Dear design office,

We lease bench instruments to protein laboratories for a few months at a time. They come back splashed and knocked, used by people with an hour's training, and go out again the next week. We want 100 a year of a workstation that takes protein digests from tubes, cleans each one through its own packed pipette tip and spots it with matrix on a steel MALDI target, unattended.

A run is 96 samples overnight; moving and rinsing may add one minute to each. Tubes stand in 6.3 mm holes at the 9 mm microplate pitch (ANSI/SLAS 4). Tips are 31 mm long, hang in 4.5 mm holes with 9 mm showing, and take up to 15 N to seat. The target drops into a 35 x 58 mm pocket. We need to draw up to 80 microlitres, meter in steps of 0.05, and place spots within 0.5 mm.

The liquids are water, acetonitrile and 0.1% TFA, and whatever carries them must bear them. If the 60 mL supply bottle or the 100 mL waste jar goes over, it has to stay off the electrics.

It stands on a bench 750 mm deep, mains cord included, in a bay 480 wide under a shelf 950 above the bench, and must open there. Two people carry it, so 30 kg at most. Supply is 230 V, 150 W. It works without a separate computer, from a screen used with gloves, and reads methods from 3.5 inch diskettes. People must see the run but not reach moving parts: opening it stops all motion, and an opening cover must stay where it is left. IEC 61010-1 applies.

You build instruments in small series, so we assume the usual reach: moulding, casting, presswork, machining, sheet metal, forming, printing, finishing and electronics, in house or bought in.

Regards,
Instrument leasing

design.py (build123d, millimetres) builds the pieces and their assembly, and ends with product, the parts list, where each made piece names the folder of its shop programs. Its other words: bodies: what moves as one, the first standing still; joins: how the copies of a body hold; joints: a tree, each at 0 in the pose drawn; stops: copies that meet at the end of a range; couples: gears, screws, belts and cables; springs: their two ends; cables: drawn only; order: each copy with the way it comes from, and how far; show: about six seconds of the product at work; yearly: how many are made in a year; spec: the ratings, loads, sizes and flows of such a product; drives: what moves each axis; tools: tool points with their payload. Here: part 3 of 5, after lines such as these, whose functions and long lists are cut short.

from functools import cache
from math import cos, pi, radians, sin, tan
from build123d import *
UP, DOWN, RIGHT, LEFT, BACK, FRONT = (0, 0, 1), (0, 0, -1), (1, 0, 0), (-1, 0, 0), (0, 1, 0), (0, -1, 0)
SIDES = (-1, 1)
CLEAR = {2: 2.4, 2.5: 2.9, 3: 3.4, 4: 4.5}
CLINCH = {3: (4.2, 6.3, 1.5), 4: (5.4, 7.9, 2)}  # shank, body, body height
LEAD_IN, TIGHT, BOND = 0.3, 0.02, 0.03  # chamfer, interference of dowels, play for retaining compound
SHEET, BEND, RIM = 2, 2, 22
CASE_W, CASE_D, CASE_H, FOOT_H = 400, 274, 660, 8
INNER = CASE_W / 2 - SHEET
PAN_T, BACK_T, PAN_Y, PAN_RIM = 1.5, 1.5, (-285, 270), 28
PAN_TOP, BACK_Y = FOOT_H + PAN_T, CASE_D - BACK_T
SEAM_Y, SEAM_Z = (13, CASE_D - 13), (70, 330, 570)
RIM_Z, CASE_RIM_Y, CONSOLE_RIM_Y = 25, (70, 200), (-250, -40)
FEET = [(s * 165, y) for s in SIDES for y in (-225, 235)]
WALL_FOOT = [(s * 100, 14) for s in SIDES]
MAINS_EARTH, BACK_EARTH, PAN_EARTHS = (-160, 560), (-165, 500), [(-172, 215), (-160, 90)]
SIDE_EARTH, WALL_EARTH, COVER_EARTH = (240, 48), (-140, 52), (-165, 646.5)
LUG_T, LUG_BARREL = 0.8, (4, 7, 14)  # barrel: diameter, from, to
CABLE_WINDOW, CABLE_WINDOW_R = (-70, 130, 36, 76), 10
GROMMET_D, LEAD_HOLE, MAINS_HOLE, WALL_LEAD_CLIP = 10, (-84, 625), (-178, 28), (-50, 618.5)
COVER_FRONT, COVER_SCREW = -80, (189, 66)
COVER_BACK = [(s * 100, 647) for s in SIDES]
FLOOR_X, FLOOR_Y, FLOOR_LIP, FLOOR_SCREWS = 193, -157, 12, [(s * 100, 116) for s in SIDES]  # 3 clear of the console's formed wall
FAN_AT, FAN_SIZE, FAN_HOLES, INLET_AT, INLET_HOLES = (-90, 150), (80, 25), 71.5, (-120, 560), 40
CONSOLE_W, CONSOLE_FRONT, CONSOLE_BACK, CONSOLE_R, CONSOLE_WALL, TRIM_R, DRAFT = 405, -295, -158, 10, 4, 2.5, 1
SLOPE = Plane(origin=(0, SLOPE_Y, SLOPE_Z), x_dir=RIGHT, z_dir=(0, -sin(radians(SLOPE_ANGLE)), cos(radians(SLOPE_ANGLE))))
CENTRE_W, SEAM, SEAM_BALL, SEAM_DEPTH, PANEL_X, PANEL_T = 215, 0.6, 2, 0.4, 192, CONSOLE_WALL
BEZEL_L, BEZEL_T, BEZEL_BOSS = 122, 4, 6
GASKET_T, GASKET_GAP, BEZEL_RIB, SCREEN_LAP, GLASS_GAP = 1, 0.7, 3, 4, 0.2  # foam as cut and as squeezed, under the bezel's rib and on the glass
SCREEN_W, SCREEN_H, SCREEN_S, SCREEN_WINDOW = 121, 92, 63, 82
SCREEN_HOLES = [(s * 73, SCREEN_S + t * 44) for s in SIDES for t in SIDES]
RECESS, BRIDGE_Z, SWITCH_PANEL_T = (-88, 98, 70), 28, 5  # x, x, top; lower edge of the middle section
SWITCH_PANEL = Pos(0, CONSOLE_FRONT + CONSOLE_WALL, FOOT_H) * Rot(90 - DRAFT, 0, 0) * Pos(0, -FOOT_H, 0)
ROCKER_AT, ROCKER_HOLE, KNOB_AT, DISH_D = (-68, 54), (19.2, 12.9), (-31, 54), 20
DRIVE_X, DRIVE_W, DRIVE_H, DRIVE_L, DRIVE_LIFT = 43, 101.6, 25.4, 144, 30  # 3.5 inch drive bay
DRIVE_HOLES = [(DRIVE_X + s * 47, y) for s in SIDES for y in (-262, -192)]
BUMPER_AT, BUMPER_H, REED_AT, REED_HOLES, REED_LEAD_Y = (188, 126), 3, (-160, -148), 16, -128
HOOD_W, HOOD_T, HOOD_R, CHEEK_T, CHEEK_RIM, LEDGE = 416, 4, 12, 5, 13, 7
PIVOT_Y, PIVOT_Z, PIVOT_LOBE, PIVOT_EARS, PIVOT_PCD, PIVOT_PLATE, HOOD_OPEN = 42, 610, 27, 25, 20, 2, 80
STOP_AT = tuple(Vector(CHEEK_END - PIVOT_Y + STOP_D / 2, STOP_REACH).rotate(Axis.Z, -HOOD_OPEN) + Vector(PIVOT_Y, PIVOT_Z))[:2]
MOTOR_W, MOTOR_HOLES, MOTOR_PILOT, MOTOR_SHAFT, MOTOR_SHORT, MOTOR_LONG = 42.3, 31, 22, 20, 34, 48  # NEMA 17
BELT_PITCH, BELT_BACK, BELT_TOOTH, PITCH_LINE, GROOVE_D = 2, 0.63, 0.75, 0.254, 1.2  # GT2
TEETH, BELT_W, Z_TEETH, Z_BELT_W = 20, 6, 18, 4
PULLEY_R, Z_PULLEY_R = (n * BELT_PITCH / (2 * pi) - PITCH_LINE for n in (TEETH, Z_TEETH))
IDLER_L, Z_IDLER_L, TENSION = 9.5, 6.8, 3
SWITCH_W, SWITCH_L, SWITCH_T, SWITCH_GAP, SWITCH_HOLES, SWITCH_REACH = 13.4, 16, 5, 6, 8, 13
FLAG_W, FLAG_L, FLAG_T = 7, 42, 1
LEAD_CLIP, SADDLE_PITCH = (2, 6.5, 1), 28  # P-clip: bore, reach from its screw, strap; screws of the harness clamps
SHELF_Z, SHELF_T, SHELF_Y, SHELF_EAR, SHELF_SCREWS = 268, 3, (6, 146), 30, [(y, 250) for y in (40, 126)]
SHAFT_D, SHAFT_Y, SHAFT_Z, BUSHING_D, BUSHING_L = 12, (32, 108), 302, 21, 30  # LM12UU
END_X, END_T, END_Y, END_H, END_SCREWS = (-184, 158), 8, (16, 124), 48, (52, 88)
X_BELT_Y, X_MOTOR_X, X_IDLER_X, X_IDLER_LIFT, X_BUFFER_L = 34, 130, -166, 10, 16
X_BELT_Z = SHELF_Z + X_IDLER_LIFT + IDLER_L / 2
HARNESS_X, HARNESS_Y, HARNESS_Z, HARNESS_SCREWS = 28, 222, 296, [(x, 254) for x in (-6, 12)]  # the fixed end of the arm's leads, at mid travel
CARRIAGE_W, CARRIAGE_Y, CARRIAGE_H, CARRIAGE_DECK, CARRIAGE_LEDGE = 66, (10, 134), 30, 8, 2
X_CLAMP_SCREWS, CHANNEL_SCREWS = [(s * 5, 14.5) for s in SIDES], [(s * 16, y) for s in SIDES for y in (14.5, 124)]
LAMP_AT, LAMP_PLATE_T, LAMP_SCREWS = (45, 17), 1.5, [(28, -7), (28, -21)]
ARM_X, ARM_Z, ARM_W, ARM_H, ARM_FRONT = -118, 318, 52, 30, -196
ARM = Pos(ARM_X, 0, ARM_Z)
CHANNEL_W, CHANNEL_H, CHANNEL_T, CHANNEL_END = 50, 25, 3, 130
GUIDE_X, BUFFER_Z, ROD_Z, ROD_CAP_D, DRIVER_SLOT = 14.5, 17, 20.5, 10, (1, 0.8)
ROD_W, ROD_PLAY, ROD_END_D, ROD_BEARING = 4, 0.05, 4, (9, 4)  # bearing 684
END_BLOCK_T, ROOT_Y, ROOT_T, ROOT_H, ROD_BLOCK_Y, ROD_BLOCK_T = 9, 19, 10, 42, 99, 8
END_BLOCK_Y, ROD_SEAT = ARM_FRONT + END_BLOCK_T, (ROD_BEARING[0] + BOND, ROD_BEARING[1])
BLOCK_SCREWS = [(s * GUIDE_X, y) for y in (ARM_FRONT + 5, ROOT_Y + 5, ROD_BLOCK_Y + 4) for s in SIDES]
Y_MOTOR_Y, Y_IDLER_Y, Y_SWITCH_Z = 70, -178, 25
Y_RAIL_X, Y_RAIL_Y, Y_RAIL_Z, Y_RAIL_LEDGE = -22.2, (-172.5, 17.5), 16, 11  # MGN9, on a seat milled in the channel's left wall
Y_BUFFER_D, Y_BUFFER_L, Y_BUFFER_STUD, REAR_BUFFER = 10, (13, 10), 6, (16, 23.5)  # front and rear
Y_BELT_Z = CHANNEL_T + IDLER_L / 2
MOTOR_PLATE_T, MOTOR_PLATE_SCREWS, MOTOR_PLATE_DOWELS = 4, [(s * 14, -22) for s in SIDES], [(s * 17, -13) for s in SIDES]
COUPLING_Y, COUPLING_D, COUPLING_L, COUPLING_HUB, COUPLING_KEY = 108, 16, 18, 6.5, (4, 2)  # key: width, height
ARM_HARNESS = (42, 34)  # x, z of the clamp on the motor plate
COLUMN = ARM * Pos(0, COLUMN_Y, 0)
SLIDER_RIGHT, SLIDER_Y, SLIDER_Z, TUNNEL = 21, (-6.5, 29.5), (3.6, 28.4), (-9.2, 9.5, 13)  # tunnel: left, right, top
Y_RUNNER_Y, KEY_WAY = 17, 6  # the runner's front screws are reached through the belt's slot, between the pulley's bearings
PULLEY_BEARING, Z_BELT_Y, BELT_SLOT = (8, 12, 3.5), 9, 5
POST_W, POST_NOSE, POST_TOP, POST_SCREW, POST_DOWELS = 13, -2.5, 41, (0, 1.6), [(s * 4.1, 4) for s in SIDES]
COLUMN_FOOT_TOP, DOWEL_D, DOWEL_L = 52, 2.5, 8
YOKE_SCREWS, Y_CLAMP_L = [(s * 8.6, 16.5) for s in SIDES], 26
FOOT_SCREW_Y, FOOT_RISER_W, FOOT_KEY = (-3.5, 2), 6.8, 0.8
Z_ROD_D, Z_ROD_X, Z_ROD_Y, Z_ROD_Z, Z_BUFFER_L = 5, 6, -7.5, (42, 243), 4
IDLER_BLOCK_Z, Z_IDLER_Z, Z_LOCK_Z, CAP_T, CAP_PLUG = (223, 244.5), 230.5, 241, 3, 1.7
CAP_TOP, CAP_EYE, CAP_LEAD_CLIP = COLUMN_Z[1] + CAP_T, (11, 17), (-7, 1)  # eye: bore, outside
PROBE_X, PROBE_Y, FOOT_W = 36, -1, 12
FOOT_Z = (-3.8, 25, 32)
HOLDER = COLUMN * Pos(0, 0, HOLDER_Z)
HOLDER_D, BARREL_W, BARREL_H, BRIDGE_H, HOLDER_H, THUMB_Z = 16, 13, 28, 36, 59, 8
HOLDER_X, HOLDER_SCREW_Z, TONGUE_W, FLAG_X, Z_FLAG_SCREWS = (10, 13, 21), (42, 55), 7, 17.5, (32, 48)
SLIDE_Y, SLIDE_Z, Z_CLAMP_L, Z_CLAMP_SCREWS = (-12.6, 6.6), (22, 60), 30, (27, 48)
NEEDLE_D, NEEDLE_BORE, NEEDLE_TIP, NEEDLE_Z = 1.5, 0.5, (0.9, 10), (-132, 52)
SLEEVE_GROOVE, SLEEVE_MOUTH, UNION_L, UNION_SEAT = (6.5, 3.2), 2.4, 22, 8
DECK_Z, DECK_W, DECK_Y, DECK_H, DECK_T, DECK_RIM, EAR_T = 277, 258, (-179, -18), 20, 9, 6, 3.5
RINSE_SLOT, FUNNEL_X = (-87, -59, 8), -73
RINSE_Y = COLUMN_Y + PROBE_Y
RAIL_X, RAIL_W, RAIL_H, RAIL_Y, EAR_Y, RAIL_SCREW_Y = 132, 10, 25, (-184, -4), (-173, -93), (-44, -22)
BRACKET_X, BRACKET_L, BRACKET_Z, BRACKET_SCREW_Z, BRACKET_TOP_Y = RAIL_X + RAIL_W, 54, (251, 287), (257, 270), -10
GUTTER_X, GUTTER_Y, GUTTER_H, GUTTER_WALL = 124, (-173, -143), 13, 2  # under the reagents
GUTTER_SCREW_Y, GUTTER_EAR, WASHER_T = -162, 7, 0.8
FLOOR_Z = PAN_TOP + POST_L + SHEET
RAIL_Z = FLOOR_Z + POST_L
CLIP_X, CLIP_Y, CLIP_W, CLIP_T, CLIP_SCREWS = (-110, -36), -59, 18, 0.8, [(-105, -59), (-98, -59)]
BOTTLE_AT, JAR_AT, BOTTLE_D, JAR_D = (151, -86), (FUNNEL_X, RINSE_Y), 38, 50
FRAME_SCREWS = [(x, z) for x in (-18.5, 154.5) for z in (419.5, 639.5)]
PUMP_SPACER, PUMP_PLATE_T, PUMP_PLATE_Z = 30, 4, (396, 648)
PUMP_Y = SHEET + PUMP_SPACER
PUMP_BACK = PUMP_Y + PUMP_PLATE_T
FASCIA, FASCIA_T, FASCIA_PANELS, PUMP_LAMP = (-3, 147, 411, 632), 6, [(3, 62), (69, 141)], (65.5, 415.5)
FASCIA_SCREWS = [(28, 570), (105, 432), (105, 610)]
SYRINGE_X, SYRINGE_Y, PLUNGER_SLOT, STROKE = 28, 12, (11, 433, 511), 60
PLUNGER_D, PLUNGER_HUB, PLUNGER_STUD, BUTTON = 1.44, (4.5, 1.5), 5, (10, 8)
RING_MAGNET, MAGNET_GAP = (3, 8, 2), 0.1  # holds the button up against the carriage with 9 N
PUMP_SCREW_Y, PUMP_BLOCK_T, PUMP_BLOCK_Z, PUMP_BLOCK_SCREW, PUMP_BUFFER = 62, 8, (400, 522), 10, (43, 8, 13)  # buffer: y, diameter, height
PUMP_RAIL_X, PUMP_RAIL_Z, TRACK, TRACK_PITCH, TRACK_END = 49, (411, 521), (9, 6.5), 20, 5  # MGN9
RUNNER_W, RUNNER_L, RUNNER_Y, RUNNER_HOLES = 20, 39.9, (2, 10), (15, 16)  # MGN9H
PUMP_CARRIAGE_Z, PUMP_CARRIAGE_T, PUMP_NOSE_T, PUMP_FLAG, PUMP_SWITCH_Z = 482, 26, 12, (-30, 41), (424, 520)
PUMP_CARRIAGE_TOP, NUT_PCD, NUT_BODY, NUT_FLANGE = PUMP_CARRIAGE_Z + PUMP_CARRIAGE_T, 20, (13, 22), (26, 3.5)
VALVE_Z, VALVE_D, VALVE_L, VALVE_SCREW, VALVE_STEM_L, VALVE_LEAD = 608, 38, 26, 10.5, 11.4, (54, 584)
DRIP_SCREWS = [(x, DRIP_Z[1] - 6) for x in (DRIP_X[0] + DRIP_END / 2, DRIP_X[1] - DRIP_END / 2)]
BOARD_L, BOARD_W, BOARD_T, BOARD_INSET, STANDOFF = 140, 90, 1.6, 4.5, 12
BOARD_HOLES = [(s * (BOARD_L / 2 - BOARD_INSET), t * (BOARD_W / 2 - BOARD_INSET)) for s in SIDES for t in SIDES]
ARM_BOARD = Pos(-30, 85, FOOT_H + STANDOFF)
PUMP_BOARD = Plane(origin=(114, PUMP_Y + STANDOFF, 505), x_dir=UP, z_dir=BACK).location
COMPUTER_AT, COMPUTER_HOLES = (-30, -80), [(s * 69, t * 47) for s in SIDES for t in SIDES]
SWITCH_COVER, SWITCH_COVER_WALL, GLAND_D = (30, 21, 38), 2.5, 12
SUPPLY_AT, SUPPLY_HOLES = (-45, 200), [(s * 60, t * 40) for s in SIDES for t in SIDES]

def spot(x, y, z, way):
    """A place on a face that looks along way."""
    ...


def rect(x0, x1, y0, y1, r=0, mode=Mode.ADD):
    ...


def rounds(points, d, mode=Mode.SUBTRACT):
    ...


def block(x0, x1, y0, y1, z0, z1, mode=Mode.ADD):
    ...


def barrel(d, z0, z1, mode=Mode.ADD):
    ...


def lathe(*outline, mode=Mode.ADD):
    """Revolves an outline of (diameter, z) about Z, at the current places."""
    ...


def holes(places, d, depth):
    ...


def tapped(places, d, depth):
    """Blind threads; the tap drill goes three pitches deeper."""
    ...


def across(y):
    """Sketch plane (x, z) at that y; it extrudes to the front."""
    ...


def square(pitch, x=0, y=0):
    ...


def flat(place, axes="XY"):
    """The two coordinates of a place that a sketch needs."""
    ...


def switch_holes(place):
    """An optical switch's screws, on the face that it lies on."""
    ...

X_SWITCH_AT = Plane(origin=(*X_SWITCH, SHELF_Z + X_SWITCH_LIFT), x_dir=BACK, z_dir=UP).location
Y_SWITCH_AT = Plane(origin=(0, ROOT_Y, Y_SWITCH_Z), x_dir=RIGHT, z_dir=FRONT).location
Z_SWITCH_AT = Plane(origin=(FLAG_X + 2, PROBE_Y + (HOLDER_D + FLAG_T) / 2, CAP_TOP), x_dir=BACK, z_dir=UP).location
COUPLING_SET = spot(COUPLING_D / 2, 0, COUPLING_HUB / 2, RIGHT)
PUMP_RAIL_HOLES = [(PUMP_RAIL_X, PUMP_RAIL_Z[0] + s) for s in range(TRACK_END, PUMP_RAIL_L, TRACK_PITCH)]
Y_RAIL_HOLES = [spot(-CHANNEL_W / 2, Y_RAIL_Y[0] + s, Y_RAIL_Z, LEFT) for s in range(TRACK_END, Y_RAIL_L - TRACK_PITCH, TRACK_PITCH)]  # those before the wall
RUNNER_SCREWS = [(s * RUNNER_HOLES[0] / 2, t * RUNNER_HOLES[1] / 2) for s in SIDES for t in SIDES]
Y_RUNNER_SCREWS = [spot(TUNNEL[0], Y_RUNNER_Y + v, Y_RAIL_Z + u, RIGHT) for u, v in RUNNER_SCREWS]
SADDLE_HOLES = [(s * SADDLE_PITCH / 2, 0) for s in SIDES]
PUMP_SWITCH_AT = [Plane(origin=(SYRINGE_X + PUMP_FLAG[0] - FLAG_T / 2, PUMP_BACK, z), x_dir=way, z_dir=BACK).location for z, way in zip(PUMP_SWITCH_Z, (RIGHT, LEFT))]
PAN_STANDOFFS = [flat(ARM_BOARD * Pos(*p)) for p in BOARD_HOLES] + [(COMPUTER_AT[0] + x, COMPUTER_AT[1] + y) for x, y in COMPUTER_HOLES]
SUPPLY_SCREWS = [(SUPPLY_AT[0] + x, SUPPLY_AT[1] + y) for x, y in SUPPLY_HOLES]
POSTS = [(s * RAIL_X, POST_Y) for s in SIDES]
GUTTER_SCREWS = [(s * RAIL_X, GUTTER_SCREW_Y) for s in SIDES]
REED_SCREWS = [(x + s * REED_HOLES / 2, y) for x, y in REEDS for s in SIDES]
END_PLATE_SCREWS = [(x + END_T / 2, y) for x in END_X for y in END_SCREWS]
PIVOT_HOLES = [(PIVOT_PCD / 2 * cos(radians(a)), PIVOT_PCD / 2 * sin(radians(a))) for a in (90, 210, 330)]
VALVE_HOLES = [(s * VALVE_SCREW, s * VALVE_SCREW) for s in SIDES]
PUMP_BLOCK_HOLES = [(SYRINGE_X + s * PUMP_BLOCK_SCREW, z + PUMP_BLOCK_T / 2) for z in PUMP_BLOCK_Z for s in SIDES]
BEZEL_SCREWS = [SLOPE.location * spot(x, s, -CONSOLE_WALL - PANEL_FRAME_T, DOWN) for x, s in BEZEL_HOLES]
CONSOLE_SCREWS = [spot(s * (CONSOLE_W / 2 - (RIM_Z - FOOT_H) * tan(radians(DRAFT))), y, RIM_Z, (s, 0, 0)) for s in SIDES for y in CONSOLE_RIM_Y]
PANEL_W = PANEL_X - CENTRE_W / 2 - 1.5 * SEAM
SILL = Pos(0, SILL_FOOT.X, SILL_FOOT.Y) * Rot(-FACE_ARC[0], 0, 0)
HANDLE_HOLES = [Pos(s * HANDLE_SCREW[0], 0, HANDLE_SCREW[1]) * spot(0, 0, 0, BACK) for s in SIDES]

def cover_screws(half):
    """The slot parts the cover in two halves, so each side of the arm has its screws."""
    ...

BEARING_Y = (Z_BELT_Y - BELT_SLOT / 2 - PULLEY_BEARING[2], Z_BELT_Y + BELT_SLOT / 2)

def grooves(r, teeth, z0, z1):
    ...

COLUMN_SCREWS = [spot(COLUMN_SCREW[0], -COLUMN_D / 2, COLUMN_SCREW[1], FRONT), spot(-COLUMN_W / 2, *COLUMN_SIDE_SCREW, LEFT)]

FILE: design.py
def make_pump_carriage():
    """Is screwed to the rail's runner; its nose passes the slot, and the plunger passes the nose with room all round."""
    nose, front, seat, back = PLUNGER_SLOT[0] / 2 - 0.5, PUMP_BACK + 2, PUMP_BACK + RUNNER_Y[1], PUMP_SCREW_Y + NUT_FLANGE[0] / 2
    rail, top = PUMP_RAIL_X - SYRINGE_X, PUMP_CARRIAGE_T
    screws = [spot(rail + x, back, top / 2 + z, BACK) for x, z in RUNNER_SCREWS]
    with BuildPart() as carriage:
        with BuildSketch():
            Polygon((-nose, SYRINGE_Y - nose), (nose, SYRINGE_Y - nose), (nose, seat), (rail + 12, seat), (rail + 12, back), (-NUT_FLANGE[0] / 2, back),
                    (PUMP_FLAG[0], front + 10), (PUMP_FLAG[0], front), (-nose, front), align=None)
            fillet([v for v in vertices() if (round(v.X, 1), round(v.Y, 1)) in ((-nose, front), (nose, seat))], 3)
        extrude(amount=top)
        block(PUMP_FLAG[0], nose, 0, front, 0, top - PUMP_NOSE_T, Mode.SUBTRACT)
        block(PUMP_FLAG[0], -NUT_FLANGE[0] / 2, front, back, 0, top - PUMP_NOSE_T, Mode.SUBTRACT)  # passes the lower switch
        holes([spot(0, PUMP_SCREW_Y, top, UP)], NUT_BODY[0] + 0.5, top)
        tapped([spot(0, PUMP_SCREW_Y + s * NUT_PCD / 2, top, UP) for s in SIDES], 3, 7.5)
        holes(screws, CLEAR[3], back - seat)
        holes(screws, 6, back - seat - 9)
        holes([spot(0, SYRINGE_Y, top - PUMP_NOSE_T, DOWN)], RING_MAGNET[1] + 0.1, RING_MAGNET[2] + MAGNET_GAP)
        holes([spot(0, SYRINGE_Y, top, UP)], CLEAR[3], PUMP_NOSE_T)
        tapped([spot(PUMP_FLAG[0], PUMP_FLAG[1], top - PUMP_NOSE_T / 2, LEFT)], 2.5, 6)
    return carriage.part


def make_plunger_button():
    """Hangs on the magnet under the carriage's nose, which draws it down by its face. It finds the barrel's axis by itself, and is left behind
    when the push passes 9 N, or 5.4 MPa in a glass that bears 7; the nose takes it up again on its way down."""
    (d, high), (hub, deep) = BUTTON, PLUNGER_HUB
    with BuildPart() as button:
        lathe((hub + 0.1, 0), (d - 0.6, 0), (d, -0.3), (d, 0.3 - high), (d - 0.6, -high), (3, -high), (3, -deep), (hub + 0.1, -deep))
    return button.part


def make_driver_board():
    with BuildPart() as board:
        with BuildSketch():
            RectangleRounded(BOARD_L, BOARD_W, 2)
            rounds(BOARD_HOLES, 3.2)
        extrude(amount=BOARD_T)
    return board.part


# ---------------------------------------------------------------- standard and bought parts

HEADS = {"ISO4762": {2: (3.8, 2), 2.5: (4.5, 2.5), 3: (5.5, 3), 4: (7, 4)}, "ISO7380": {2.5: (4.7, 1.5), 3: (5.7, 1.65), 4: (7.6, 2.2)},
         "ISO7045": {3: (5.6, 2.4), 4: (8, 3.1)}, "TAPPING": {2.9: (5.5, 2.4)}, "ISO10642": {3: (6.72, 0), 4: (8.96, 0)}, "ISO4026": {3: (3, 0), 4: (4, 0)}, "ROD": {4: (4, 0)}}


@cache
def screw(name):
    kind, size = name.split()
    d, length = (float(v) for v in size.lstrip("M").split("x"))
    head, high = HEADS[kind][d]
    tip = [(d, 0.12 * d - length), (0.76 * d, -length), (0, -length)]
    if kind == "ROD":
        return turned((0, 0), (d, 0), (d, -length), (0, -length))
    with BuildPart() as part:
        if kind == "ISO4762":
            lathe((0, high), (0.9 * head, high), (head, 0.9 * high), (head, 0), (d, 0), *tip)
        elif kind == "ISO10642":
            lathe((0, 0), (head, 0), (d, (d - head) / 2), *tip)
        elif kind == "ISO4026":
            lathe((0, 0), (d, 0), *tip)
        else:
            lathe((0, high), (0.55 * head, high), (0.88 * head, 0.6 * high), (head, 0.25 * high), (head, 0), (d, 0), *(tip if kind != "TAPPING" else [(d, 2.3 - length), (0.6, -length), (0, -length)]))
        with BuildSketch(Plane.XY.offset(high)):
            if kind in ("ISO7045", "TAPPING"):
                Rectangle(head / 2, d / 5)
                Rectangle(d / 5, head / 2)
            else:
                RegularPolygon(d * (0.25 if kind == "ISO4026" else 0.38 if kind == "ISO4762" else 0.31), 6, major_radius=False)
        extrude(amount=-(0.55 * high or 0.4 * d), mode=Mode.SUBTRACT)
    return part.part


@cache
def turned(*outline):
    with BuildPart() as part:
        lathe(*outline)
    return part.part


def ring(bore, d, z0, z1):
    return turned((bore, z0), (d, z0), (d, z1), (bore, z1))


def pin(d, length):
    return turned((0, 0), (d - 0.6, 0), (d, 0.3), (d, length - 0.3), (d - 0.6, length), (0, length))


def clinch_nut(d):
    shank, body, high = CLINCH[d]
    return turned((d, -0.9), (shank, -0.9), (shank, 0), (body, 0), (body, high), (d, high))


@cache
def hexagon(af, bore, length):
    with BuildPart() as part:
        with BuildSketch():
            RegularPolygon(af / 2, 6, major_radius=False)
            rounds([(0, 0)], bore)
        extrude(amount=length)
    return part.part


def lock_nut():
    with BuildPart() as nut:
        add(hexagon(7, 4, 3.2))
        lathe((4, 3.2), (6.6, 3.2), (6.6, 4.5), (5.6, 5), (4, 5))
    return nut.part


def o_ring(bore, cord):
    with BuildPart() as seal:
        Torus((bore + cord) / 2, cord / 2)
    return seal.part


def thumb_screw(length):
    with BuildPart() as part:
        lathe((0, 7), (9, 7), (10, 6.5), (10, 3), (6, 3), (6, 0), (3, 0), (3, -length), (0, -length))
        with BuildSketch(Plane.XY.offset(3)), PolarLocations(5.1, 24):
            Circle(0.35)
        extrude(amount=4, mode=Mode.SUBTRACT)
    return part.part


@cache
def stepper(length):
    """Face on z = 0, its socket on the -y side."""
    with BuildPart() as motor:
        for z0, z1, corner in ((-length, 9 - length, 3), (9 - length, -8, 6), (-8, 0, 3)):
            with BuildSketch(Plane.XY.offset(z0)):
                Rectangle(MOTOR_W, MOTOR_W)
                chamfer(vertices(), corner)
            extrude(amount=z1 - z0)
        barrel(MOTOR_PILOT, 0, 2)
        block(-8, 8, -MOTOR_W / 2 - 5, -MOTOR_W / 2, 1 - length, 8 - length)
        block(-6.5, 6.5, -MOTOR_W / 2 - 5, -MOTOR_W / 2 - 1, 2.5 - length, 6.5 - length, Mode.SUBTRACT)
        lathe((0, 2), (5.04, 2), (5.04, -7), (26.3, -7), (26.3, 8 - length), (5.04, 8 - length), (5.04, 2 - length), (0, 2 - length), mode=Mode.SUBTRACT)
        holes([Pos(x, y, 0) for x, y in square(MOTOR_HOLES)], 3, 5)
    return motor.part

@cache
def rotor(length, screw_length=0):
    """With a flat on its +x side, or with a lead screw for a shaft."""
    with BuildPart() as part:
        lathe((0, 2.1 - length), (5, 2.1 - length), (5, 8.1 - length), (26, 8.1 - length), (26, -7.1), (5, -7.1), (5, 2.5), (0, 2.5))
        if screw_length:
            end = screw_length + ROD_BEARING[1]
            lathe((0, 2.5), (8, 2.5), (8, screw_length - 1.2), (5.5, screw_length), (ROD_END_D, screw_length), (ROD_END_D, end), (0, end))
        else:
            barrel(5, 2.5, MOTOR_SHAFT)
            block(2, 3, -3, 3, 3.5, MOTOR_SHAFT, Mode.SUBTRACT)
    return part.part


@cache
def belt_pulley():
    with BuildPart() as pulley:
        lathe((5, -12), (16, -12), (16, -3.5), (2 * PULLEY_R, -3.5), (2 * PULLEY_R, 3.5), (16, 3.5), (16, 4.3), (5, 4.3))
        grooves(PULLEY_R, TEETH, -3.5, 3.5)
        holes([spot(8, 0, -8, RIGHT)], 3, 8)
    return pulley.part


@cache
def idler_wheel(r, teeth, length):
    outer, inner = length / 2 - 0.4, length / 2 - 1.2
    with BuildPart() as wheel:
        lathe((6.05, -outer), (2 * r + 3.7, -outer), (2 * r + 3.7, -inner), (2 * r, -inner), (2 * r, inner), (2 * r + 3.7, inner), (2 * r + 3.7, outer), (6.05, outer), (6.05, 1), (7.05, 1), (7.05, -1), (6.05, -1))
        grooves(r, teeth, -inner, inner)
    return wheel.part


def idler_core(length):
    return turned((3, -length / 2), (6, -length / 2), (6, -0.95), (7, -0.95), (7, 0.95), (6, 0.95), (6, length / 2), (3, length / 2))


def toothed_belt(r, span, width, phase=0):
    """Round two wheels at x = 0 and x = span."""
    teeth = [x + phase for x in range(6, int(span) - 5, BELT_PITCH)]
    run = [p for x in teeth for p in ((x - 0.55, r), (x - 0.35, r - BELT_TOOTH), (x + 0.35, r - BELT_TOOTH), (x + 0.55, r))]
    with BuildPart() as belt:
        with BuildSketch():
            with Locations((span / 2, 0)):
                SlotCenterToCenter(span, 2 * (r + BELT_BACK))
            rounds([(0, 0), (span, 0)], 2 * r)
            Polygon((0, -r), *[(x, -y) for x, y in run], (span, -r), (span, r), *run[::-1], (0, r), align=None, mode=Mode.SUBTRACT)
        extrude(amount=width / 2, both=True)
    return belt.part


def stud_buffer(length):
    return turned((0, -Y_BUFFER_STUD), (3, -Y_BUFFER_STUD), (3, 0), (Y_BUFFER_D, 0), (Y_BUFFER_D, length), (0, length))


def coupling_hub(bore):
    """Of an Oldham coupling; its key lies along x."""
    wide, high = COUPLING_KEY
    with BuildPart() as hub:
        barrel(COUPLING_D, 0, COUPLING_HUB + high)
        for s in SIDES:
            block(-COUPLING_D, COUPLING_D, s * wide / 2, s * COUPLING_D, COUPLING_HUB, COUPLING_L, Mode.SUBTRACT)
        barrel(bore, 0, COUPLING_HUB, Mode.SUBTRACT)
        barrel(6, COUPLING_HUB, COUPLING_L, Mode.SUBTRACT)
        holes([COUPLING_SET], 3, COUPLING_D / 2)
    return hub.part


def coupling_disc():
    """Slides on the two keys, which lie crosswise."""
    (wide, high), low, top = COUPLING_KEY, COUPLING_HUB, COUPLING_L - COUPLING_HUB
    with BuildPart() as disc:
        lathe((7, low), (COUPLING_D, low), (COUPLING_D, top), (7, top))
        block(-COUPLING_D, COUPLING_D, -wide / 2, wide / 2, low, low + high, Mode.SUBTRACT)
        block(-wide / 2, wide / 2, -COUPLING_D, COUPLING_D, top - high, top, Mode.SUBTRACT)
    return disc.part


@cache
def optical_switch():
    with BuildPart() as part:
        with BuildSketch():
            rect(-SWITCH_W / 2, SWITCH_W / 2, 0, SWITCH_L)
            rect(-SWITCH_GAP / 2, SWITCH_GAP / 2, 0, SWITCH_GAP, mode=Mode.SUBTRACT)
            rounds([flat(p) for p in switch_holes(Pos())], CLEAR[2])
        extrude(amount=SWITCH_T)
    return part.part


def lead_nut():
    """Two halves that a spring inside its body presses apart."""
    (d, long), (rim, t) = NUT_BODY, NUT_FLANGE
    with BuildPart() as nut:
        lathe((8, -long), (d, -long), (d, 0), (rim, 0), (rim, t), (8, t))
        holes([Pos(0, s * NUT_PCD / 2, t) for s in SIDES], CLEAR[3], t)
    return nut.part


def rail_holes(length):
    return facing(FRONT, 0, [(0, z) for z in range(TRACK_END, length, TRACK_PITCH)])


def guide_rail(length):
    """Along z, its seat on y = 0."""
    w, h = TRACK
    with BuildPart() as rail:
        block(-w / 2, w / 2, 0, h, 0, length)
        for s in SIDES:  # the ball tracks
            block(s * (w / 2 - 0.8), s * w / 2, 3.5, 5.5, 0, length, Mode.SUBTRACT)
        holes(rail_holes(length), 4, h)
    return rail.part


def guide_runner():
    w, h = TRACK
    with BuildPart() as runner:
        block(-RUNNER_W / 2, RUNNER_W / 2, *RUNNER_Y, -RUNNER_L / 2, RUNNER_L / 2)
        block(-w / 2 - 0.03, w / 2 + 0.03, 0, h + 0.03, -RUNNER_L, RUNNER_L, Mode.SUBTRACT)
        for s in SIDES:
            block(s * (w / 2 - 0.77), s * RUNNER_W / 2, 3.53, 5.47, -RUNNER_L / 2, RUNNER_L / 2)
        holes([spot(x, RUNNER_Y[1], z, BACK) for x, z in RUNNER_SCREWS], 3, 3.5)
    return runner.part


def valve_body():
    """Three ports: the syringe below, the needle to the left, the reservoir to the right."""
    port = PUMP_Y - FASCIA_T - SYRINGE_Y
    with BuildPart() as valve:
        lathe((12.05, 0), (VALVE_D, 0), (VALVE_D, VALVE_L - 1), (VALVE_D - 2, VALVE_L), (0, VALVE_L), (0, 18), (12.05, 18))
        block(-5, 5, -VALVE_D / 2, -12, port - 5, port + 5)
        for s in SIDES:
            with Locations(spot(0, 0, port, (s, 0, 0))):
                lathe((0, 12), (6.35, 12), (6.35, 22), (9.5, 22), (9.5, 30), (0, 30))
                barrel(1.6, 0, 30, Mode.SUBTRACT)
        with Locations(spot(0, -VALVE_D / 2, port, FRONT)):
            lathe((0, 0), (6.35, 0), (6.35, -6), (1.6, -6), (1.6, -VALVE_D / 2), (0, -VALVE_D / 2), mode=Mode.SUBTRACT)
        holes([Pos(x, y, VALVE_L) for x, y in VALVE_HOLES], CLEAR[3], VALVE_L)
    return valve.part


def valve_stem():
    """Takes the motor's shaft, and drives the plug by a tang across its whole face."""
    with BuildPart() as stem:
        barrel(12, 0.1, VALVE_STEM_L)
        block(-5.5, 5.5, -1.5, 1.5, VALVE_STEM_L, VALVE_STEM_L + 1.4)
        with BuildSketch():
            Circle(2.5)
            rect(2, 3, -3, 3, mode=Mode.SUBTRACT)
        extrude(amount=VALVE_STEM_L - 1, mode=Mode.SUBTRACT)
    return stem.part


def valve_plug():
    port = PUMP_Y - FASCIA_T - SYRINGE_Y
    with BuildPart() as plug:
        barrel(12, VALVE_STEM_L, 17.9)
        block(-5.5, 5.5, -1.5, 1.5, VALVE_STEM_L, VALVE_STEM_L + 1.4, Mode.SUBTRACT)
        for way in (LEFT, FRONT):
            holes([Pos(0, 0, port) * spot(0, 0, 0, way) * Pos(0, 0, 6)], 1.5, 6.7)
    return plug.part


def plunger():
    """z = 0 on the top of its button."""
    hub, deep = PLUNGER_HUB
    top, end = STROKE + PUMP_NOSE_T + 13, -deep - PLUNGER_STUD
    return turned((0, top), (PLUNGER_D, top), (PLUNGER_D, -0.3), (hub, -0.3), (hub, -deep), (3, -deep), (3, end), (0, end))


def pivot_case():
    with BuildPart() as case:
        with BuildSketch():
            Circle(18)
            SlotCenterToCenter(2 * PIVOT_EARS, 12)
            rounds([(s * PIVOT_EARS, 0) for s in SIDES], 4)
        extrude(amount=-8)
        barrel(26, -30, -8)
        lathe((0, 0), (30.4, 0), (30.4, -2.1), (12, -2.1), (12, -28), (0, -28), mode=Mode.SUBTRACT)
    return case.part


def pivot_shaft():
    out = HOOD_W / 2 - CHEEK_T - INNER
    with BuildPart() as shaft:
        lathe((0, out), (30, out), (30, -2), (12, -2), (12, -27.9), (0, -27.9))
        holes([Pos(z, y, out) for y, z in PIVOT_HOLES], 4, 6.2)
    return shaft.part


def screen_module():
    back = -BEZEL_T - BEZEL_BOSS
    with BuildPart() as module:
        block(-67, 67, SCREEN_S - 51, SCREEN_S + 51, -BEZEL_T - 1.5, back - 5)
        with BuildSketch(Plane.XY.offset(back)):
            rect(-77, 77, SCREEN_S - 51, SCREEN_S + 51, 2)
            rounds(SCREEN_HOLES, 3.2)
        extrude(amount=-2)
    return module.part


def screen_glass():
    with BuildPart() as glass:
        block(-66, 66, SCREEN_S - 50, SCREEN_S + 50, -BEZEL_T - GLASS_GAP, -BEZEL_T - 1.5)
    return glass.part


def diskette_drive():
    half = DRIVE_W / 2
    with BuildPart() as drive:
        block(-half, half, 0, DRIVE_L, 0, DRIVE_H)
        block(-half + 5, half - 5, 0, 8, 15, 19.5, Mode.SUBTRACT)
        block(-20, 20, 0, 3, 10, 22, Mode.SUBTRACT)
        block(26, 40, -7, 0, 4, 10)
        holes([spot(x - DRIVE_X, y - DRIVE_FRONT, 0, DOWN) for x, y in DRIVE_HOLES], 3, 5)
    return drive.part


DRIVE_FRONT = CONSOLE_FRONT + CONSOLE_WALL + 1.5


def rocker_switch():
    with BuildPart() as switch:
        block(-9.5, 9.5, -6.35, 6.35, -11, 0)
        block(-3.9, 3.9, -2.4, 2.4, -17.1, -11)
        block(-10.5, 10.5, -7.5, 7.5, 0, 2)
        with BuildSketch(Plane.XZ):
            Polygon((-8.3, 2), (8.3, 2), (8.3, 5.1), (-8.3, 3), align=None)
        extrude(amount=5, both=True)
    return switch.part


def computer():
    with BuildPart() as board:
        with BuildSketch():
            RectangleRounded(146, 102, 2)
            rounds(COMPUTER_HOLES, 3.2)
        extrude(amount=BOARD_T)
        block(-60, 10, 22, 30, BOARD_T, 27)  # memory module
        block(20, 60, -8, 32, BOARD_T, 8)  # processor and its sink
        for k in range(8):
            block(20 + 5.5 * k, 21.5 + 5.5 * k, -8, 32, 8, 20)
        for x0, x1, y in ((-55, -20, -48), (0, 52, -48), (-50, -30, 40), (-20, 0, 40), (20, 40, 40)):  # keyed sockets
            block(x0, x1, y, y + 9, BOARD_T, 11)
            block(x0 + 1, x1 - 1, y + 1, y + 8, 4, 11, Mode.SUBTRACT)
        for x in (-45, -15):
            block(x - 11, x + 11, -22, 0, BOARD_T, 4)
    return board.part


def power_supply():
    with BuildPart() as supply:
        block(-99.5, 99.5, -49, 49, 0, 38)
        block(-99.5, -85, -47, 47, 14, 38, Mode.SUBTRACT)
        block(-98, -87, -42, 42, 14, 26)  # covered terminals
        with BuildSketch(Plane.XY.offset(38)), GridLocations(12, 40, 13, 2):
            Rectangle(5, 30)
        extrude(amount=-1, mode=Mode.SUBTRACT)
        holes([spot(x, y, 0, DOWN) for x, y in SUPPLY_HOLES], 3, 5.5)
    return supply.part


def fan():
    size, deep = FAN_SIZE
    with BuildPart() as part:
        with BuildSketch():
            RectangleRounded(size, size, 4)
            rounds([(0, 0)], size - 4)
            rounds(square(FAN_HOLES), CLEAR[4])
        extrude(amount=deep)
        barrel(32, 0, 23)
        block(-size / 2, size / 2, -2, 2, 0, 3)
        with PolarLocations(25, 7), Locations(Pos(0, 0, 14) * Rot(40, 0, 0)):
            Box(22, 20, 1.2)
    return part.part


def mains_inlet():
    """IEC 60320 C14 with its fuse drawer and filter can."""
    with BuildPart() as inlet:
        with BuildSketch():
            RectangleRounded(32, 36, 3)
            SlotCenterToCenter(INLET_HOLES, 10)
            rounds([(s * INLET_HOLES / 2, 0) for s in SIDES], CLEAR[3])
        extrude(amount=3)
        with BuildSketch():
            RectangleRounded(28.4, 32.4, 2)
        extrude(amount=-45)
        block(-12, 12, -3, 13.5, -14, 3, Mode.SUBTRACT)
        block(-12, 12, -15, -6, 3, 4)
    return inlet.part


def cord_connector():
    """IEC 60320 C13, angled upward."""
    with BuildPart() as plug:
        block(-12 - TIGHT, 12 + TIGHT, -3, 13.5, -14, 3)
        with BuildSketch(Plane.XY.offset(3)):
            rect(-14, 14, -5, 22, 4)
        extrude(amount=20)
        with Locations(spot(0, 22, 14, BACK)):
            lathe((0, 0), (13, 0), (9, 18), (0, 18))
    return plug.part


def lamp():
    with BuildPart() as led:
        lathe((0, 0), (3.8, 0), (3.8, 1), (3, 1), (3, 3.7), (2.1, 4.8), (0, 5.2))
        block(-1.5, 1.5, -0.25, 0.25, -4, 0)
    return led.part


def reed_switch():
    with BuildPart() as switch:
        with BuildSketch():
            rect(-14, 14, -8, 4, 1)
            rounds([(s * REED_HOLES / 2, 0) for s in SIDES], CLEAR[3])
        extrude(amount=4)
        block(-14, 14, -8, -3.5, 4, 6.5)
    return switch.part


def cable_clip():
    """Holds cables side by side along its y."""
    with BuildPart() as clip:
        with BuildSketch(Plane.XZ):
            rect(-11, 11, 0, 8, 1)
            rect(-9, 9, 2, 6.5, 1, Mode.SUBTRACT)
        extrude(amount=6, both=True)
    return clip.part


def lead_clip():
    """A P-clip; the lead runs along its x."""
    bore, reach, t = LEAD_CLIP
    with BuildPart() as clip:
        with BuildSketch(Plane.YZ):
            rect(-4, reach, 0, t)
            rounds([(reach, t + bore / 2)], bore + 2 * t, Mode.ADD)
            rounds([(reach, t + bore / 2)], bore)
        extrude(amount=3.5, both=True)
        holes([Pos(0, 0, t)], CLEAR[3], t)
    return clip.part


def harness_clamp():
    """A saddle whose rubber lining grips the leads side by side along its y."""
    with BuildPart() as clamp:
        with BuildSketch(Plane.XZ):
            rect(-SADDLE_PITCH / 2 - 4, SADDLE_PITCH / 2 + 4, 0, 2)
            rect(-10.5, 10.5, 0, 6)
            rect(-8.5, 8.5, 0, 4, mode=Mode.SUBTRACT)
        extrude(amount=6, both=True)
        holes([Pos(x, y, 2) for x, y in SADDLE_HOLES], CLEAR[3], 2)
    return clamp.part


def earth_lug():
    """For one wire, which leaves along x."""
    d, start, end = LUG_BARREL
    with BuildPart() as lug:
        with BuildSketch():
            Circle(4.5)
            rect(0, end, -d / 2 + 0.5, d / 2 - 0.5)
            rounds([(0, 0)], 4.3)
        extrude(amount=LUG_T)
        with Locations(spot(0, 0, d / 2 + 0.1, RIGHT)):
            barrel(d, start, end)
    return lug.part


def gland():
    with BuildPart() as part:
        add(hexagon(15, 5.5, 3.5))
        lathe((5.5, -8), (GLAND_D, -8), (GLAND_D, 5.5), (16.8, 5.5), (16.8, 16), (12, 22), (5.5, 22))
    return part.part


def tube_clip():
    with BuildPart() as clip:
        with BuildSketch():
            RectangleRounded(12, 22, 2)
        extrude(amount=2)
        with BuildSketch(Plane.XZ):
            rect(-4, 4, 2, 10, 1.5)
            rounds([(0, 6)], 4)
        extrude(amount=7, both=True)
    return clip.part


def edge_strip():
    x0, x1, z0, z1 = CABLE_WINDOW
    with BuildPart() as part:
        for y, thick, lip in ((0, 1.5, 2), (SHEET, SHEET, 0), (SHEET + 1.5, 1.5, 2)):
            with BuildSketch(across(y)):
                rect(x0 - lip, x1 + lip, z0 - lip, z1 + lip, CABLE_WINDOW_R + lip)
                rect(x0 + 2, x1 - 2, z0 + 2, z1 - 2, CABLE_WINDOW_R - 2, Mode.SUBTRACT)
            extrude(amount=thick)
    return part.part


UNION = ((NEEDLE_D, 0), (6, 0), (6, 5), (8, 5), (8, UNION_L - 5), (6, UNION_L - 5), (6, UNION_L), (1.7, UNION_L), (1.7, UNION_L - UNION_SEAT),
         (NEEDLE_BORE, UNION_L - UNION_SEAT), (NEEDLE_BORE, UNION_SEAT), (NEEDLE_D, UNION_SEAT))
KNOB_SHAPE = ((0, 14), (7.5, 14), (9, 13), (9, 0), (4, 0), (4, 8), (0, 8))
VIAL = ((0, -30), (16, -29), (16, 0), (18.5, 0), (18.5, 14), (17, 15), (10.5, 15), (10, 13.5), (8, 13.5), (8, 15), (5, 15), (5, 10), (14, 10), (14, -28), (0, -28.5))
BOTTLE = ((0, 0), (36, 0), (BOTTLE_D, 2), (BOTTLE_D, 56), (34, 60), (39, 60), (39, 74), (37, 76), (2, 76), (2, 73), (31, 73), (31, 59), (36, 55), (36, 2), (0, 2))
JAR = ((0, 0), (48, 0), (JAR_D, 2), (JAR_D, 58), (47, 58), (47, 2), (0, 2))
RUBBER_FOOT = ((4.4, 0), (22, 0), (19, -FOOT_H), (9, -FOOT_H), (9, -4), (4.4, -4))
STEM_BUFFER = ((0, -6), (4.3, -6), (4.3, 0), (PUMP_BUFFER[1], 0), PUMP_BUFFER[1:], (0, PUMP_BUFFER[2]))
GROMMET = ((6, -2), (14, -2), (14, 0), (GROMMET_D, 0), (GROMMET_D, SHEET), (12, SHEET), (11, SHEET + 2), (6, SHEET + 2))


# ---------------------------------------------------------------- where the copies stand

def axle(x, y, z, way, x_dir):
    return Plane(origin=(x, y, z), x_dir=x_dir, z_dir=way).location


def on_sides(half, points, inward=False):
    return [spot(s * half, y, z, (-s if inward else s, 0, 0)) for s in SIDES for y, z in points]


def under(z, points):
    return [spot(x, y, z, DOWN) for x, y in points]


def over(z, points):
    return [Pos(x, y, z) for x, y in points]


def facing(way, y, points):
    return [spot(x, y, z, way) for x, z in points]


def within(frame, places, lift=0):
    return [frame * p * Pos(0, 0, lift) for p in places]


ON_SLOPE, DECK = SLOPE.location, Pos(0, 0, DECK_Z)
FRONT_SEAM, BACK_SEAM = ([(y, z) for z in SEAM_Z] for y in SEAM_Y)
PIVOTS = [axle(s * INNER, PIVOT_Y, PIVOT_Z, (s, 0, 0), UP) for s in SIDES]
X_MOTOR = axle(X_MOTOR_X, X_BELT_Y, SHELF_Z - SHELF_T, UP, LEFT)
X_PULLEY, X_IDLER = axle(X_MOTOR_X, X_BELT_Y, X_BELT_Z, UP, LEFT), Pos(X_IDLER_X, X_BELT_Y, X_BELT_Z)
Y_MOTOR = ARM * axle(0, Y_MOTOR_Y, -CARRIAGE_DECK, UP, BACK)
Y_PULLEY, Y_IDLER = ARM * axle(0, Y_MOTOR_Y, Y_BELT_Z, UP, BACK), ARM * Pos(0, Y_IDLER_Y, Y_BELT_Z)
Z_MOTOR = ARM * axle(0, CARRIAGE_Y[1] + MOTOR_PLATE_T, ROD_Z, FRONT, RIGHT)
Y_RAIL, Y_RUNNER = ARM * axle(Y_RAIL_X, Y_RAIL_Y[0], Y_RAIL_Z, BACK, UP), COLUMN * axle(Y_RAIL_X, Y_RUNNER_Y, Y_RAIL_Z, BACK, UP)
Z_PULLEY, Z_IDLER = COLUMN * axle(0, Z_BELT_Y, ROD_Z, FRONT, RIGHT), COLUMN * axle(0, Z_BELT_Y, Z_IDLER_Z, FRONT, RIGHT)
COUPLING, MOTOR_HUB = ARM * axle(0, COUPLING_Y, ROD_Z, BACK, UP), ARM * axle(0, COUPLING_Y + COUPLING_L, ROD_Z, FRONT, RIGHT)
PROBE = HOLDER * Pos(PROBE_X, PROBE_Y, 0)
SYRINGE_MOTOR = axle(SYRINGE_X, PUMP_SCREW_Y, PUMP_BLOCK_Z[1] + PUMP_BLOCK_T, DOWN, RIGHT)
LEAD_NUT, RUNNER = Pos(SYRINGE_X, PUMP_SCREW_Y, PUMP_CARRIAGE_TOP), Pos(PUMP_RAIL_X, PUMP_BACK, PUMP_CARRIAGE_Z + PUMP_CARRIAGE_T / 2)
PLUNGER = Pos(SYRINGE_X, SYRINGE_Y, PUMP_CARRIAGE_TOP - PUMP_NOSE_T)
VALVE, VALVE_MOTOR = axle(SYRINGE_X, PUMP_Y - FASCIA_T, VALVE_Z, FRONT, RIGHT), axle(SYRINGE_X, PUMP_BACK, VALVE_Z, FRONT, UP)
Z_FLAG = HOLDER * Pos(FLAG_X, PROBE_Y + HOLDER_D / 2, 0)
PUMP_FLAG_AT = axle(SYRINGE_X + PUMP_FLAG[0], PUMP_FLAG[1], PUMP_CARRIAGE_TOP - PUMP_NOSE_T / 2, LEFT, BACK)
KNOB, ROCKER = SWITCH_PANEL * Pos(*KNOB_AT, -SWITCH_PANEL_T), SWITCH_PANEL * Pos(*ROCKER_AT, -3)
SWITCH_BOX = SWITCH_PANEL * Pos(*ROCKER_AT, -SWITCH_PANEL_T)
GLAND = SWITCH_BOX * axle(0, 0, -SWITCH_COVER[2], DOWN, RIGHT)
INLET = axle(INLET_AT[0], CASE_D, INLET_AT[1], BACK, LEFT)
FAN = axle(FAN_AT[0], BACK_Y, FAN_AT[1], FRONT, RIGHT)
EARTHS = [  # the panel, its thickness, the stud's place, and the ways in which its wires leave, each by a lug of its own
    ("Back panel-1", BACK_T, *facing(FRONT, BACK_Y, [BACK_EARTH]), (DOWN, RIGHT)), ("Base pan-1", PAN_T, Pos(*PAN_EARTHS[0], PAN_TOP), (BACK, FRONT)),
    ("Left wall-1", SHEET, spot(-INNER, *SIDE_EARTH, RIGHT), (FRONT, UP)), ("Right wall-1", SHEET, spot(INNER, *SIDE_EARTH, LEFT), (UP,)),
    ("Slotted wall-1", SHEET, *facing(BACK, SHEET, [WALL_EARTH]), (DOWN,)), ("Top cover-1", SHEET, *facing(FRONT, CASE_D, [COVER_EARTH]), (RIGHT,)),
    ("Back panel-1", BACK_T, *facing(FRONT, BACK_Y, [MAINS_EARTH]), (DOWN,)), ("Base pan-1", PAN_T, Pos(*PAN_EARTHS[1], PAN_TOP), (BACK, FRONT))]
LUGS = {(k, way): Plane(origin=place.position, x_dir=way, z_dir=Plane(place).z_dir).location * Pos(0, 0, n * LUG_T) for k, (_, _, place, ways) in enumerate(EARTHS, 1) for n, way in enumerate(ways)}
LUG_TOPS = [place * Pos(0, 0, len(ways) * LUG_T) for _, _, place, ways in EARTHS]
HARNESS_CLAMPS = [axle(HARNESS_X, HARNESS_Y, HARNESS_Z, RIGHT, BACK), ARM * axle(ARM_HARNESS[0], CARRIAGE_Y[1] + MOTOR_PLATE_T, ARM_HARNESS[1], BACK, RIGHT)]
LEAD_CLIPS = [axle(WALL_LEAD_CLIP[0], 0, WALL_LEAD_CLIP[1], FRONT, RIGHT), COLUMN * Pos(*CAP_LEAD_CLIP, CAP_TOP)]
DECK_EARS = [(s * RAIL_X, y) for s in SIDES for y in EAR_Y]
CHEEK_HOLES = [(PIVOT_Y + y, PIVOT_Z + z) for y, z in PIVOT_HOLES]
FUNNEL = Pos(FUNNEL_X, RINSE_Y, DECK_Z - DECK_T)
THUMB = PROBE * spot(0, -HOLDER_D / 2, THUMB_Z, FRONT)
COMPUTER = Pos(*COMPUTER_AT, FOOT_H + STANDOFF)
PUMP_TOP, PUMP_BOTTOM = PUMP_BLOCK_Z[1], PUMP_BLOCK_Z[0] + PUMP_BLOCK_T
PANEL_PLACES = [ON_SLOPE * Pos(s * (PANEL_X - SEAM / 2 - PANEL_W / 2), 0, 0) for s in SIDES]
ROD_BEARINGS = [ARM * spot(0, y, ROD_Z, BACK) for y in (END_BLOCK_Y - ROD_BEARING[1], ROD_BLOCK_Y)]
PULLEY_BEARINGS = [COLUMN * spot(0, y, ROD_Z, BACK) for y in BEARING_Y]
SCREW_BEARING = Pos(SYRINGE_X, PUMP_SCREW_Y, PUMP_BOTTOM - ROD_BEARING[1])
SHAFT_L, Z_ROD_L = END_X[1] + END_T - END_X[0], Z_ROD_Z[1] - Z_ROD_Z[0]
MOTOR_SCREWS = [Pos(x, y, 0) for x, y in square(MOTOR_HOLES)]

SCREWS = {
    "Foot screw": ("ISO7380 M4x10", under(FOOT_H - 4, FEET)),
    "Post foot screw": ("ISO7380 M4x8", under(FOOT_H, POSTS)),
    "Post stud": ("ROD M4x16", over(FLOOR_Z + 7, POSTS)),
    "Wall foot screw": ("ISO7380 M4x8", under(FOOT_H, WALL_FOOT)),
    "Front seam screw": ("ISO7380 M4x8", on_sides(CASE_W / 2, FRONT_SEAM + [(y, RIM_Z) for y in CASE_RIM_Y])),
    "Back seam screw": ("ISO7380 M4x8", on_sides(CASE_W / 2, BACK_SEAM)),
    "Shelf screw": ("ISO7380 M4x8", on_sides(CASE_W / 2, SHELF_SCREWS)),
    "Pivot screw": ("ISO7380 M4x8", on_sides(CASE_W / 2, [(PIVOT_Y, PIVOT_Z + t * PIVOT_EARS) for t in SIDES])),
    "Stop screw": ("ISO7380 M4x14", on_sides(HOOD_W / 2, [STOP_AT])),
    "Cheek screw": ("ISO7380 M4x12", on_sides(HOOD_W / 2 + PIVOT_PLATE, CHEEK_HOLES)),
    "Cover screw": ("ISO4762 M4x8", over(CASE_H, [(s * COVER_SCREW[0], COVER_SCREW[1]) for s in SIDES])),
    "Cover back screw": ("ISO7380 M4x8", facing(BACK, CASE_D + SHEET, COVER_BACK)),
    "Floor screw": ("ISO7380 M4x8", facing(BACK, SHEET, FLOOR_SCREWS)),
    "Console screw": ("ISO7380 M4x10", CONSOLE_SCREWS),
    "Screen screw": ("TAPPING 2.9x9.5", within(ON_SLOPE, under(-BEZEL_T - BEZEL_BOSS - 2, SCREEN_HOLES))),
    "Bezel screw": ("TAPPING 2.9x9.5", BEZEL_SCREWS),
    "Handle screw": ("ISO7380 M3x12", within(SILL, HANDLE_HOLES, HOOD_T)),
    "Computer screw": ("ISO7380 M3x6", within(COMPUTER, over(BOARD_T, COMPUTER_HOLES))),
    "Arm board screw": ("ISO7380 M3x6", within(ARM_BOARD, over(BOARD_T, BOARD_HOLES))),
    "Pump board screw": ("ISO7380 M3x6", within(PUMP_BOARD, over(BOARD_T, BOARD_HOLES))),
    "Supply screw": ("ISO7380 M3x5", under(FOOT_H, SUPPLY_SCREWS)),
    "Diskette screw": ("ISO4762 M3x35", under(FOOT_H, DRIVE_HOLES)),
    "Fan screw": ("ISO7380 M4x35", facing(BACK, CASE_D, square(FAN_HOLES, *FAN_AT))),
    "Inlet screw": ("ISO7380 M3x8", within(INLET, over(3, [(s * INLET_HOLES / 2, 0) for s in SIDES]))),
    "Reed screw": ("ISO7380 M3x8", over(FLOOR_Z + 4, REED_SCREWS)),
    "End plate screw": ("ISO4762 M4x10", under(SHELF_Z - SHELF_T, END_PLATE_SCREWS)),
    "Shaft set screw": ("ISO4026 M4x6", over(SHAFT_Z + SHAFT_D / 2 + 6, [(x + END_T / 2, y) for x in END_X for y in SHAFT_Y])),
    "X motor screw": ("ISO7380 M3x8", within(X_MOTOR, MOTOR_SCREWS, SHELF_T + 0.5)),
    "X pulley set screw": ("ISO4026 M3x6", [X_PULLEY * spot(8, 0, -8, RIGHT)]),
    "X idler screw": ("ISO7380 M3x25", [X_IDLER * Pos(0, 0, IDLER_L / 2)]),
    "X switch screw": ("ISO4762 M2x20", within(Pos(), switch_holes(X_SWITCH_AT), SWITCH_T)),
    "X clamp screw": ("ISO4762 M3x12", within(ARM, under(-CARRIAGE_H - 6, X_CLAMP_SCREWS))),
    "Harness bracket screw": ("ISO7380 M4x8", facing(BACK, SHELF_Y[1] + SHEET, HARNESS_SCREWS)),
    "Harness clamp screw": ("ISO7380 M3x6", [p for clamp in HARNESS_CLAMPS for p in within(clamp, over(2, SADDLE_HOLES))]),
    "Lead clip screw": ("ISO7380 M3x5", within(Pos(), LEAD_CLIPS, LEAD_CLIP[2])),
    "Lamp plate screw": ("ISO7380 M3x6", within(ARM, facing(FRONT, CARRIAGE_Y[0] - LAMP_PLATE_T, LAMP_SCREWS))),
    "Y motor screw": ("ISO4762 M3x12", within(Y_MOTOR, MOTOR_SCREWS, CARRIAGE_DECK)),
    "Y pulley set screw": ("ISO4026 M3x6", [Y_PULLEY * spot(8, 0, -8, RIGHT)]),
    "Y idler screw": ("ISO7380 M3x16", [Y_IDLER * Pos(0, 0, IDLER_L / 2)]),

    "Y switch screw": ("ISO4762 M2x10", within(ARM, switch_holes(Y_SWITCH_AT), SWITCH_T)),
    "Channel screw": ("ISO7380 M4x10", within(ARM, over(CHANNEL_T, CHANNEL_SCREWS))),
    "End block screw": ("ISO10642 M3x8", within(ARM, under(0, BLOCK_SCREWS[:2]))),
    "Root block screw": ("ISO10642 M3x8", within(ARM, under(0, BLOCK_SCREWS[2:]))),
    "Y rail screw": ("ISO10642 M4x8", within(ARM, Y_RAIL_HOLES)),
    "Y runner screw": ("ISO7380 M3x6", within(COLUMN, Y_RUNNER_SCREWS)),
    "Arm cover screw": ("ISO7380 M3x4", within(ARM, cover_screws(ARM_W / 2))),
    "Motor plate screw": ("ISO4762 M4x12", within(ARM, facing(BACK, CARRIAGE_Y[1] + MOTOR_PLATE_T, MOTOR_PLATE_SCREWS))),
    "Z motor screw": ("ISO7380 M3x8", within(Z_MOTOR, MOTOR_SCREWS, MOTOR_PLATE_T)),
    "Coupling set screw": ("ISO4026 M3x5", [hub * COUPLING_SET * Pos(0, 0, -1) for hub in (COUPLING, MOTOR_HUB)]),
    "Y clamp screw": ("ISO4762 M2.5x8", within(COLUMN, facing(BACK, SLIDER_Y[1] + 3, YOKE_SCREWS))),
    "Guide foot screw": ("ISO4762 M2.5x12", within(COLUMN, under(FOOT_Z[0], [(GUIDE_X, y) for y in FOOT_SCREW_Y]))),
    "Column foot screw": ("ISO7380 M4x20", within(COLUMN, over(COLUMN_FOOT_TOP, [POST_SCREW]))),
    "Column screw": ("ISO7380 M3x6", within(COLUMN, COLUMN_SCREWS)),
    "Idler block set screw": ("ISO4026 M3x6", [COLUMN * spot(Z_ROD_X, Z_ROD_Y + (Z_ROD_D - BOND) / 2 + 6, Z_LOCK_Z, BACK)]),
    "Column cap screw": ("ISO10642 M3x12", [COLUMN * Pos(0, 0, CAP_TOP)]),
    "Z switch screw": ("ISO4762 M2x10", within(COLUMN, switch_holes(Z_SWITCH_AT), SWITCH_T)),
    "Z clamp screw": ("ISO4762 M2.5x8", within(HOLDER, facing(BACK, SLIDE_Y[1] + 2.6, [(0, z) for z in Z_CLAMP_SCREWS]))),
    "Holder screw": ("ISO7380 M3x20", [HOLDER * spot(HOLDER_X[2], PROBE_Y, z, RIGHT) for z in HOLDER_SCREW_Z]),
    "Z flag screw": ("ISO4762 M2.5x6", within(Z_FLAG, facing(BACK, FLAG_T, [(0, z) for z in Z_FLAG_SCREWS]))),
    "Bracket screw": ("ISO7380 M4x10", facing(BACK, SHEET, [(s * BRACKET_X, z) for s in SIDES for z in BRACKET_SCREW_Z])),
    "Bracket top screw": ("ISO4762 M4x6", over(BRACKET_Z[1], [(s * BRACKET_X, BRACKET_TOP_Y) for s in SIDES])),
    "Rail screw": ("ISO7380 M4x16", on_sides(BRACKET_X + RAIL_W / 2, [(y, RAIL_Z + RAIL_H / 2) for y in RAIL_SCREW_Y])),
    "Post screw": ("ISO4762 M4x20", over(RAIL_Z + 13, POSTS)),
    "Deck screw": ("ISO4762 M3x10", over(DECK_Z, DECK_EARS)),
    "Gutter screw": ("ISO7380 M4x20", under(RAIL_Z - GUTTER_H - WASHER_T, GUTTER_SCREWS)),
    "Clip screw": ("ISO4762 M2.5x6", over(DECK_Z + CLIP_T, CLIP_SCREWS)),
    "Frame screw": ("ISO7380 M4x12", facing(FRONT, -SHEET, FRAME_SCREWS)),  # low heads, which the column passes
    "Pump plate screw": ("ISO7380 M4x12", facing(BACK, PUMP_BACK, FRAME_SCREWS)),
    "Fascia screw": ("ISO7380 M3x8", facing(BACK, PUMP_BACK, FASCIA_SCREWS)),
    "Pump block screw": ("ISO10642 M3x10", facing(FRONT, PUMP_Y, PUMP_BLOCK_HOLES)),
    "Pump rail screw": ("ISO10642 M4x10", facing(FRONT, PUMP_Y, PUMP_RAIL_HOLES)),
    "Runner screw": ("ISO4762 M3x12", within(RUNNER, facing(BACK, RUNNER_Y[1] + 9, RUNNER_SCREWS))),
    "Drip tray screw": ("TAPPING 2.9x13", facing(BACK, PUMP_BACK, DRIP_SCREWS)),
    "Valve motor screw": ("ISO10642 M3x8", within(VALVE_MOTOR, MOTOR_SCREWS, PUMP_PLATE_T)),
    "Syringe motor screw": ("ISO4762 M3x12", within(SYRINGE_MOTOR, MOTOR_SCREWS, PUMP_BLOCK_T)),
    "Lead nut screw": ("ISO7380 M3x10", within(LEAD_NUT, over(NUT_FLANGE[1], [(0, s * NUT_PCD / 2) for s in SIDES]))),
    "Pump flag screw": ("ISO4762 M2.5x6", [PUMP_FLAG_AT * Pos(0, 0, FLAG_T)]),
    "Pump switch screw": ("ISO4762 M2x8", within(Pos(), [p for place in PUMP_SWITCH_AT for p in switch_holes(place)], SWITCH_T)),
    "Valve screw": ("ISO4762 M3x35", within(VALVE, over(VALVE_L, VALVE_HOLES))),
}
NUTS = {  # size, the sheet that they are pressed into, places
    "Pan nut": (4, "Base pan-1", over(PAN_TOP, FEET) + on_sides(INNER - PAN_T, [(y, RIM_Z) for y in CONSOLE_RIM_Y + CASE_RIM_Y], True)),
    "Wall nut": (4, "Slotted wall-1", on_sides(INNER - SHEET, FRONT_SEAM, True) + over(PAN_TOP + SHEET, WALL_FOOT)),
    "Left wall nut": (4, "Left wall-1", under(CASE_H - 2 * SHEET, [(-COVER_SCREW[0], COVER_SCREW[1])]) + [spot(-INNER, *STOP_AT, RIGHT)]),
    "Right wall nut": (4, "Right wall-1", under(CASE_H - 2 * SHEET, [COVER_SCREW]) + [spot(INNER, *STOP_AT, LEFT)]),
    "Back nut": (4, "Back panel-1", on_sides(INNER - BACK_T, BACK_SEAM, True) + facing(FRONT, BACK_Y, COVER_BACK)),
    "Inlet nut": (3, "Back panel-1", within(INLET, under(-BACK_T, [(s * INLET_HOLES / 2, 0) for s in SIDES]))),
    "Floor nut": (4, "Chamber floor-1", facing(FRONT, -SHEET, FLOOR_SCREWS)),
    "Reed nut": (3, "Chamber floor-1", under(FLOOR_Z - SHEET, REED_SCREWS)),
    "Shelf nut": (4, "Drive shelf-1", on_sides(INNER - SHELF_T, SHELF_SCREWS, True)),
    "X idler nut": (3, "Drive shelf-1", under(SHELF_Z - SHELF_T, [(X_IDLER_X, X_BELT_Y)])),
    "Harness nut": (3, "Harness bracket-1", within(HARNESS_CLAMPS[0], under(-SHEET, SADDLE_HOLES))),
    "Lead clip nut": (3, "Slotted wall-1", facing(BACK, SHEET, [WALL_LEAD_CLIP])),
}
LOCKS = {"Cheek screw": "nylon patch"} | dict.fromkeys((
    "Pivot screw", "Stop screw", "Post stud", "End plate screw", "Shaft set screw", "X motor screw", "X pulley set screw", "X idler screw", "X clamp screw", "Lamp plate screw",
    "Y motor screw", "Y pulley set screw", "Y idler screw", "Y switch screw", "Channel screw", "End block screw", "Root block screw", "Y rail screw", "Y runner screw", "Arm cover screw",
    "Motor plate screw", "Z motor screw", "Coupling set screw", "Y clamp screw", "Guide foot screw", "Column foot screw", "Column screw", "Idler block set screw",
    "Column cap screw", "Z switch screw", "Pump block screw", "Valve motor screw", "Syringe motor screw", "Lead nut screw", "Pump flag screw",
    "Pump rail screw", "Runner screw", "Harness clamp screw", "Lead clip screw"), "thread lock")
PLACES = {name: row[-1] for name, row in (SCREWS | NUTS).items()} | {
    "Foot": over(FOOT_H, FEET),
    "Console washer": on_sides(INNER, [(y, RIM_Z) for y in CONSOLE_RIM_Y]),
    "Pan standoff": over(FOOT_H, PAN_STANDOFFS),
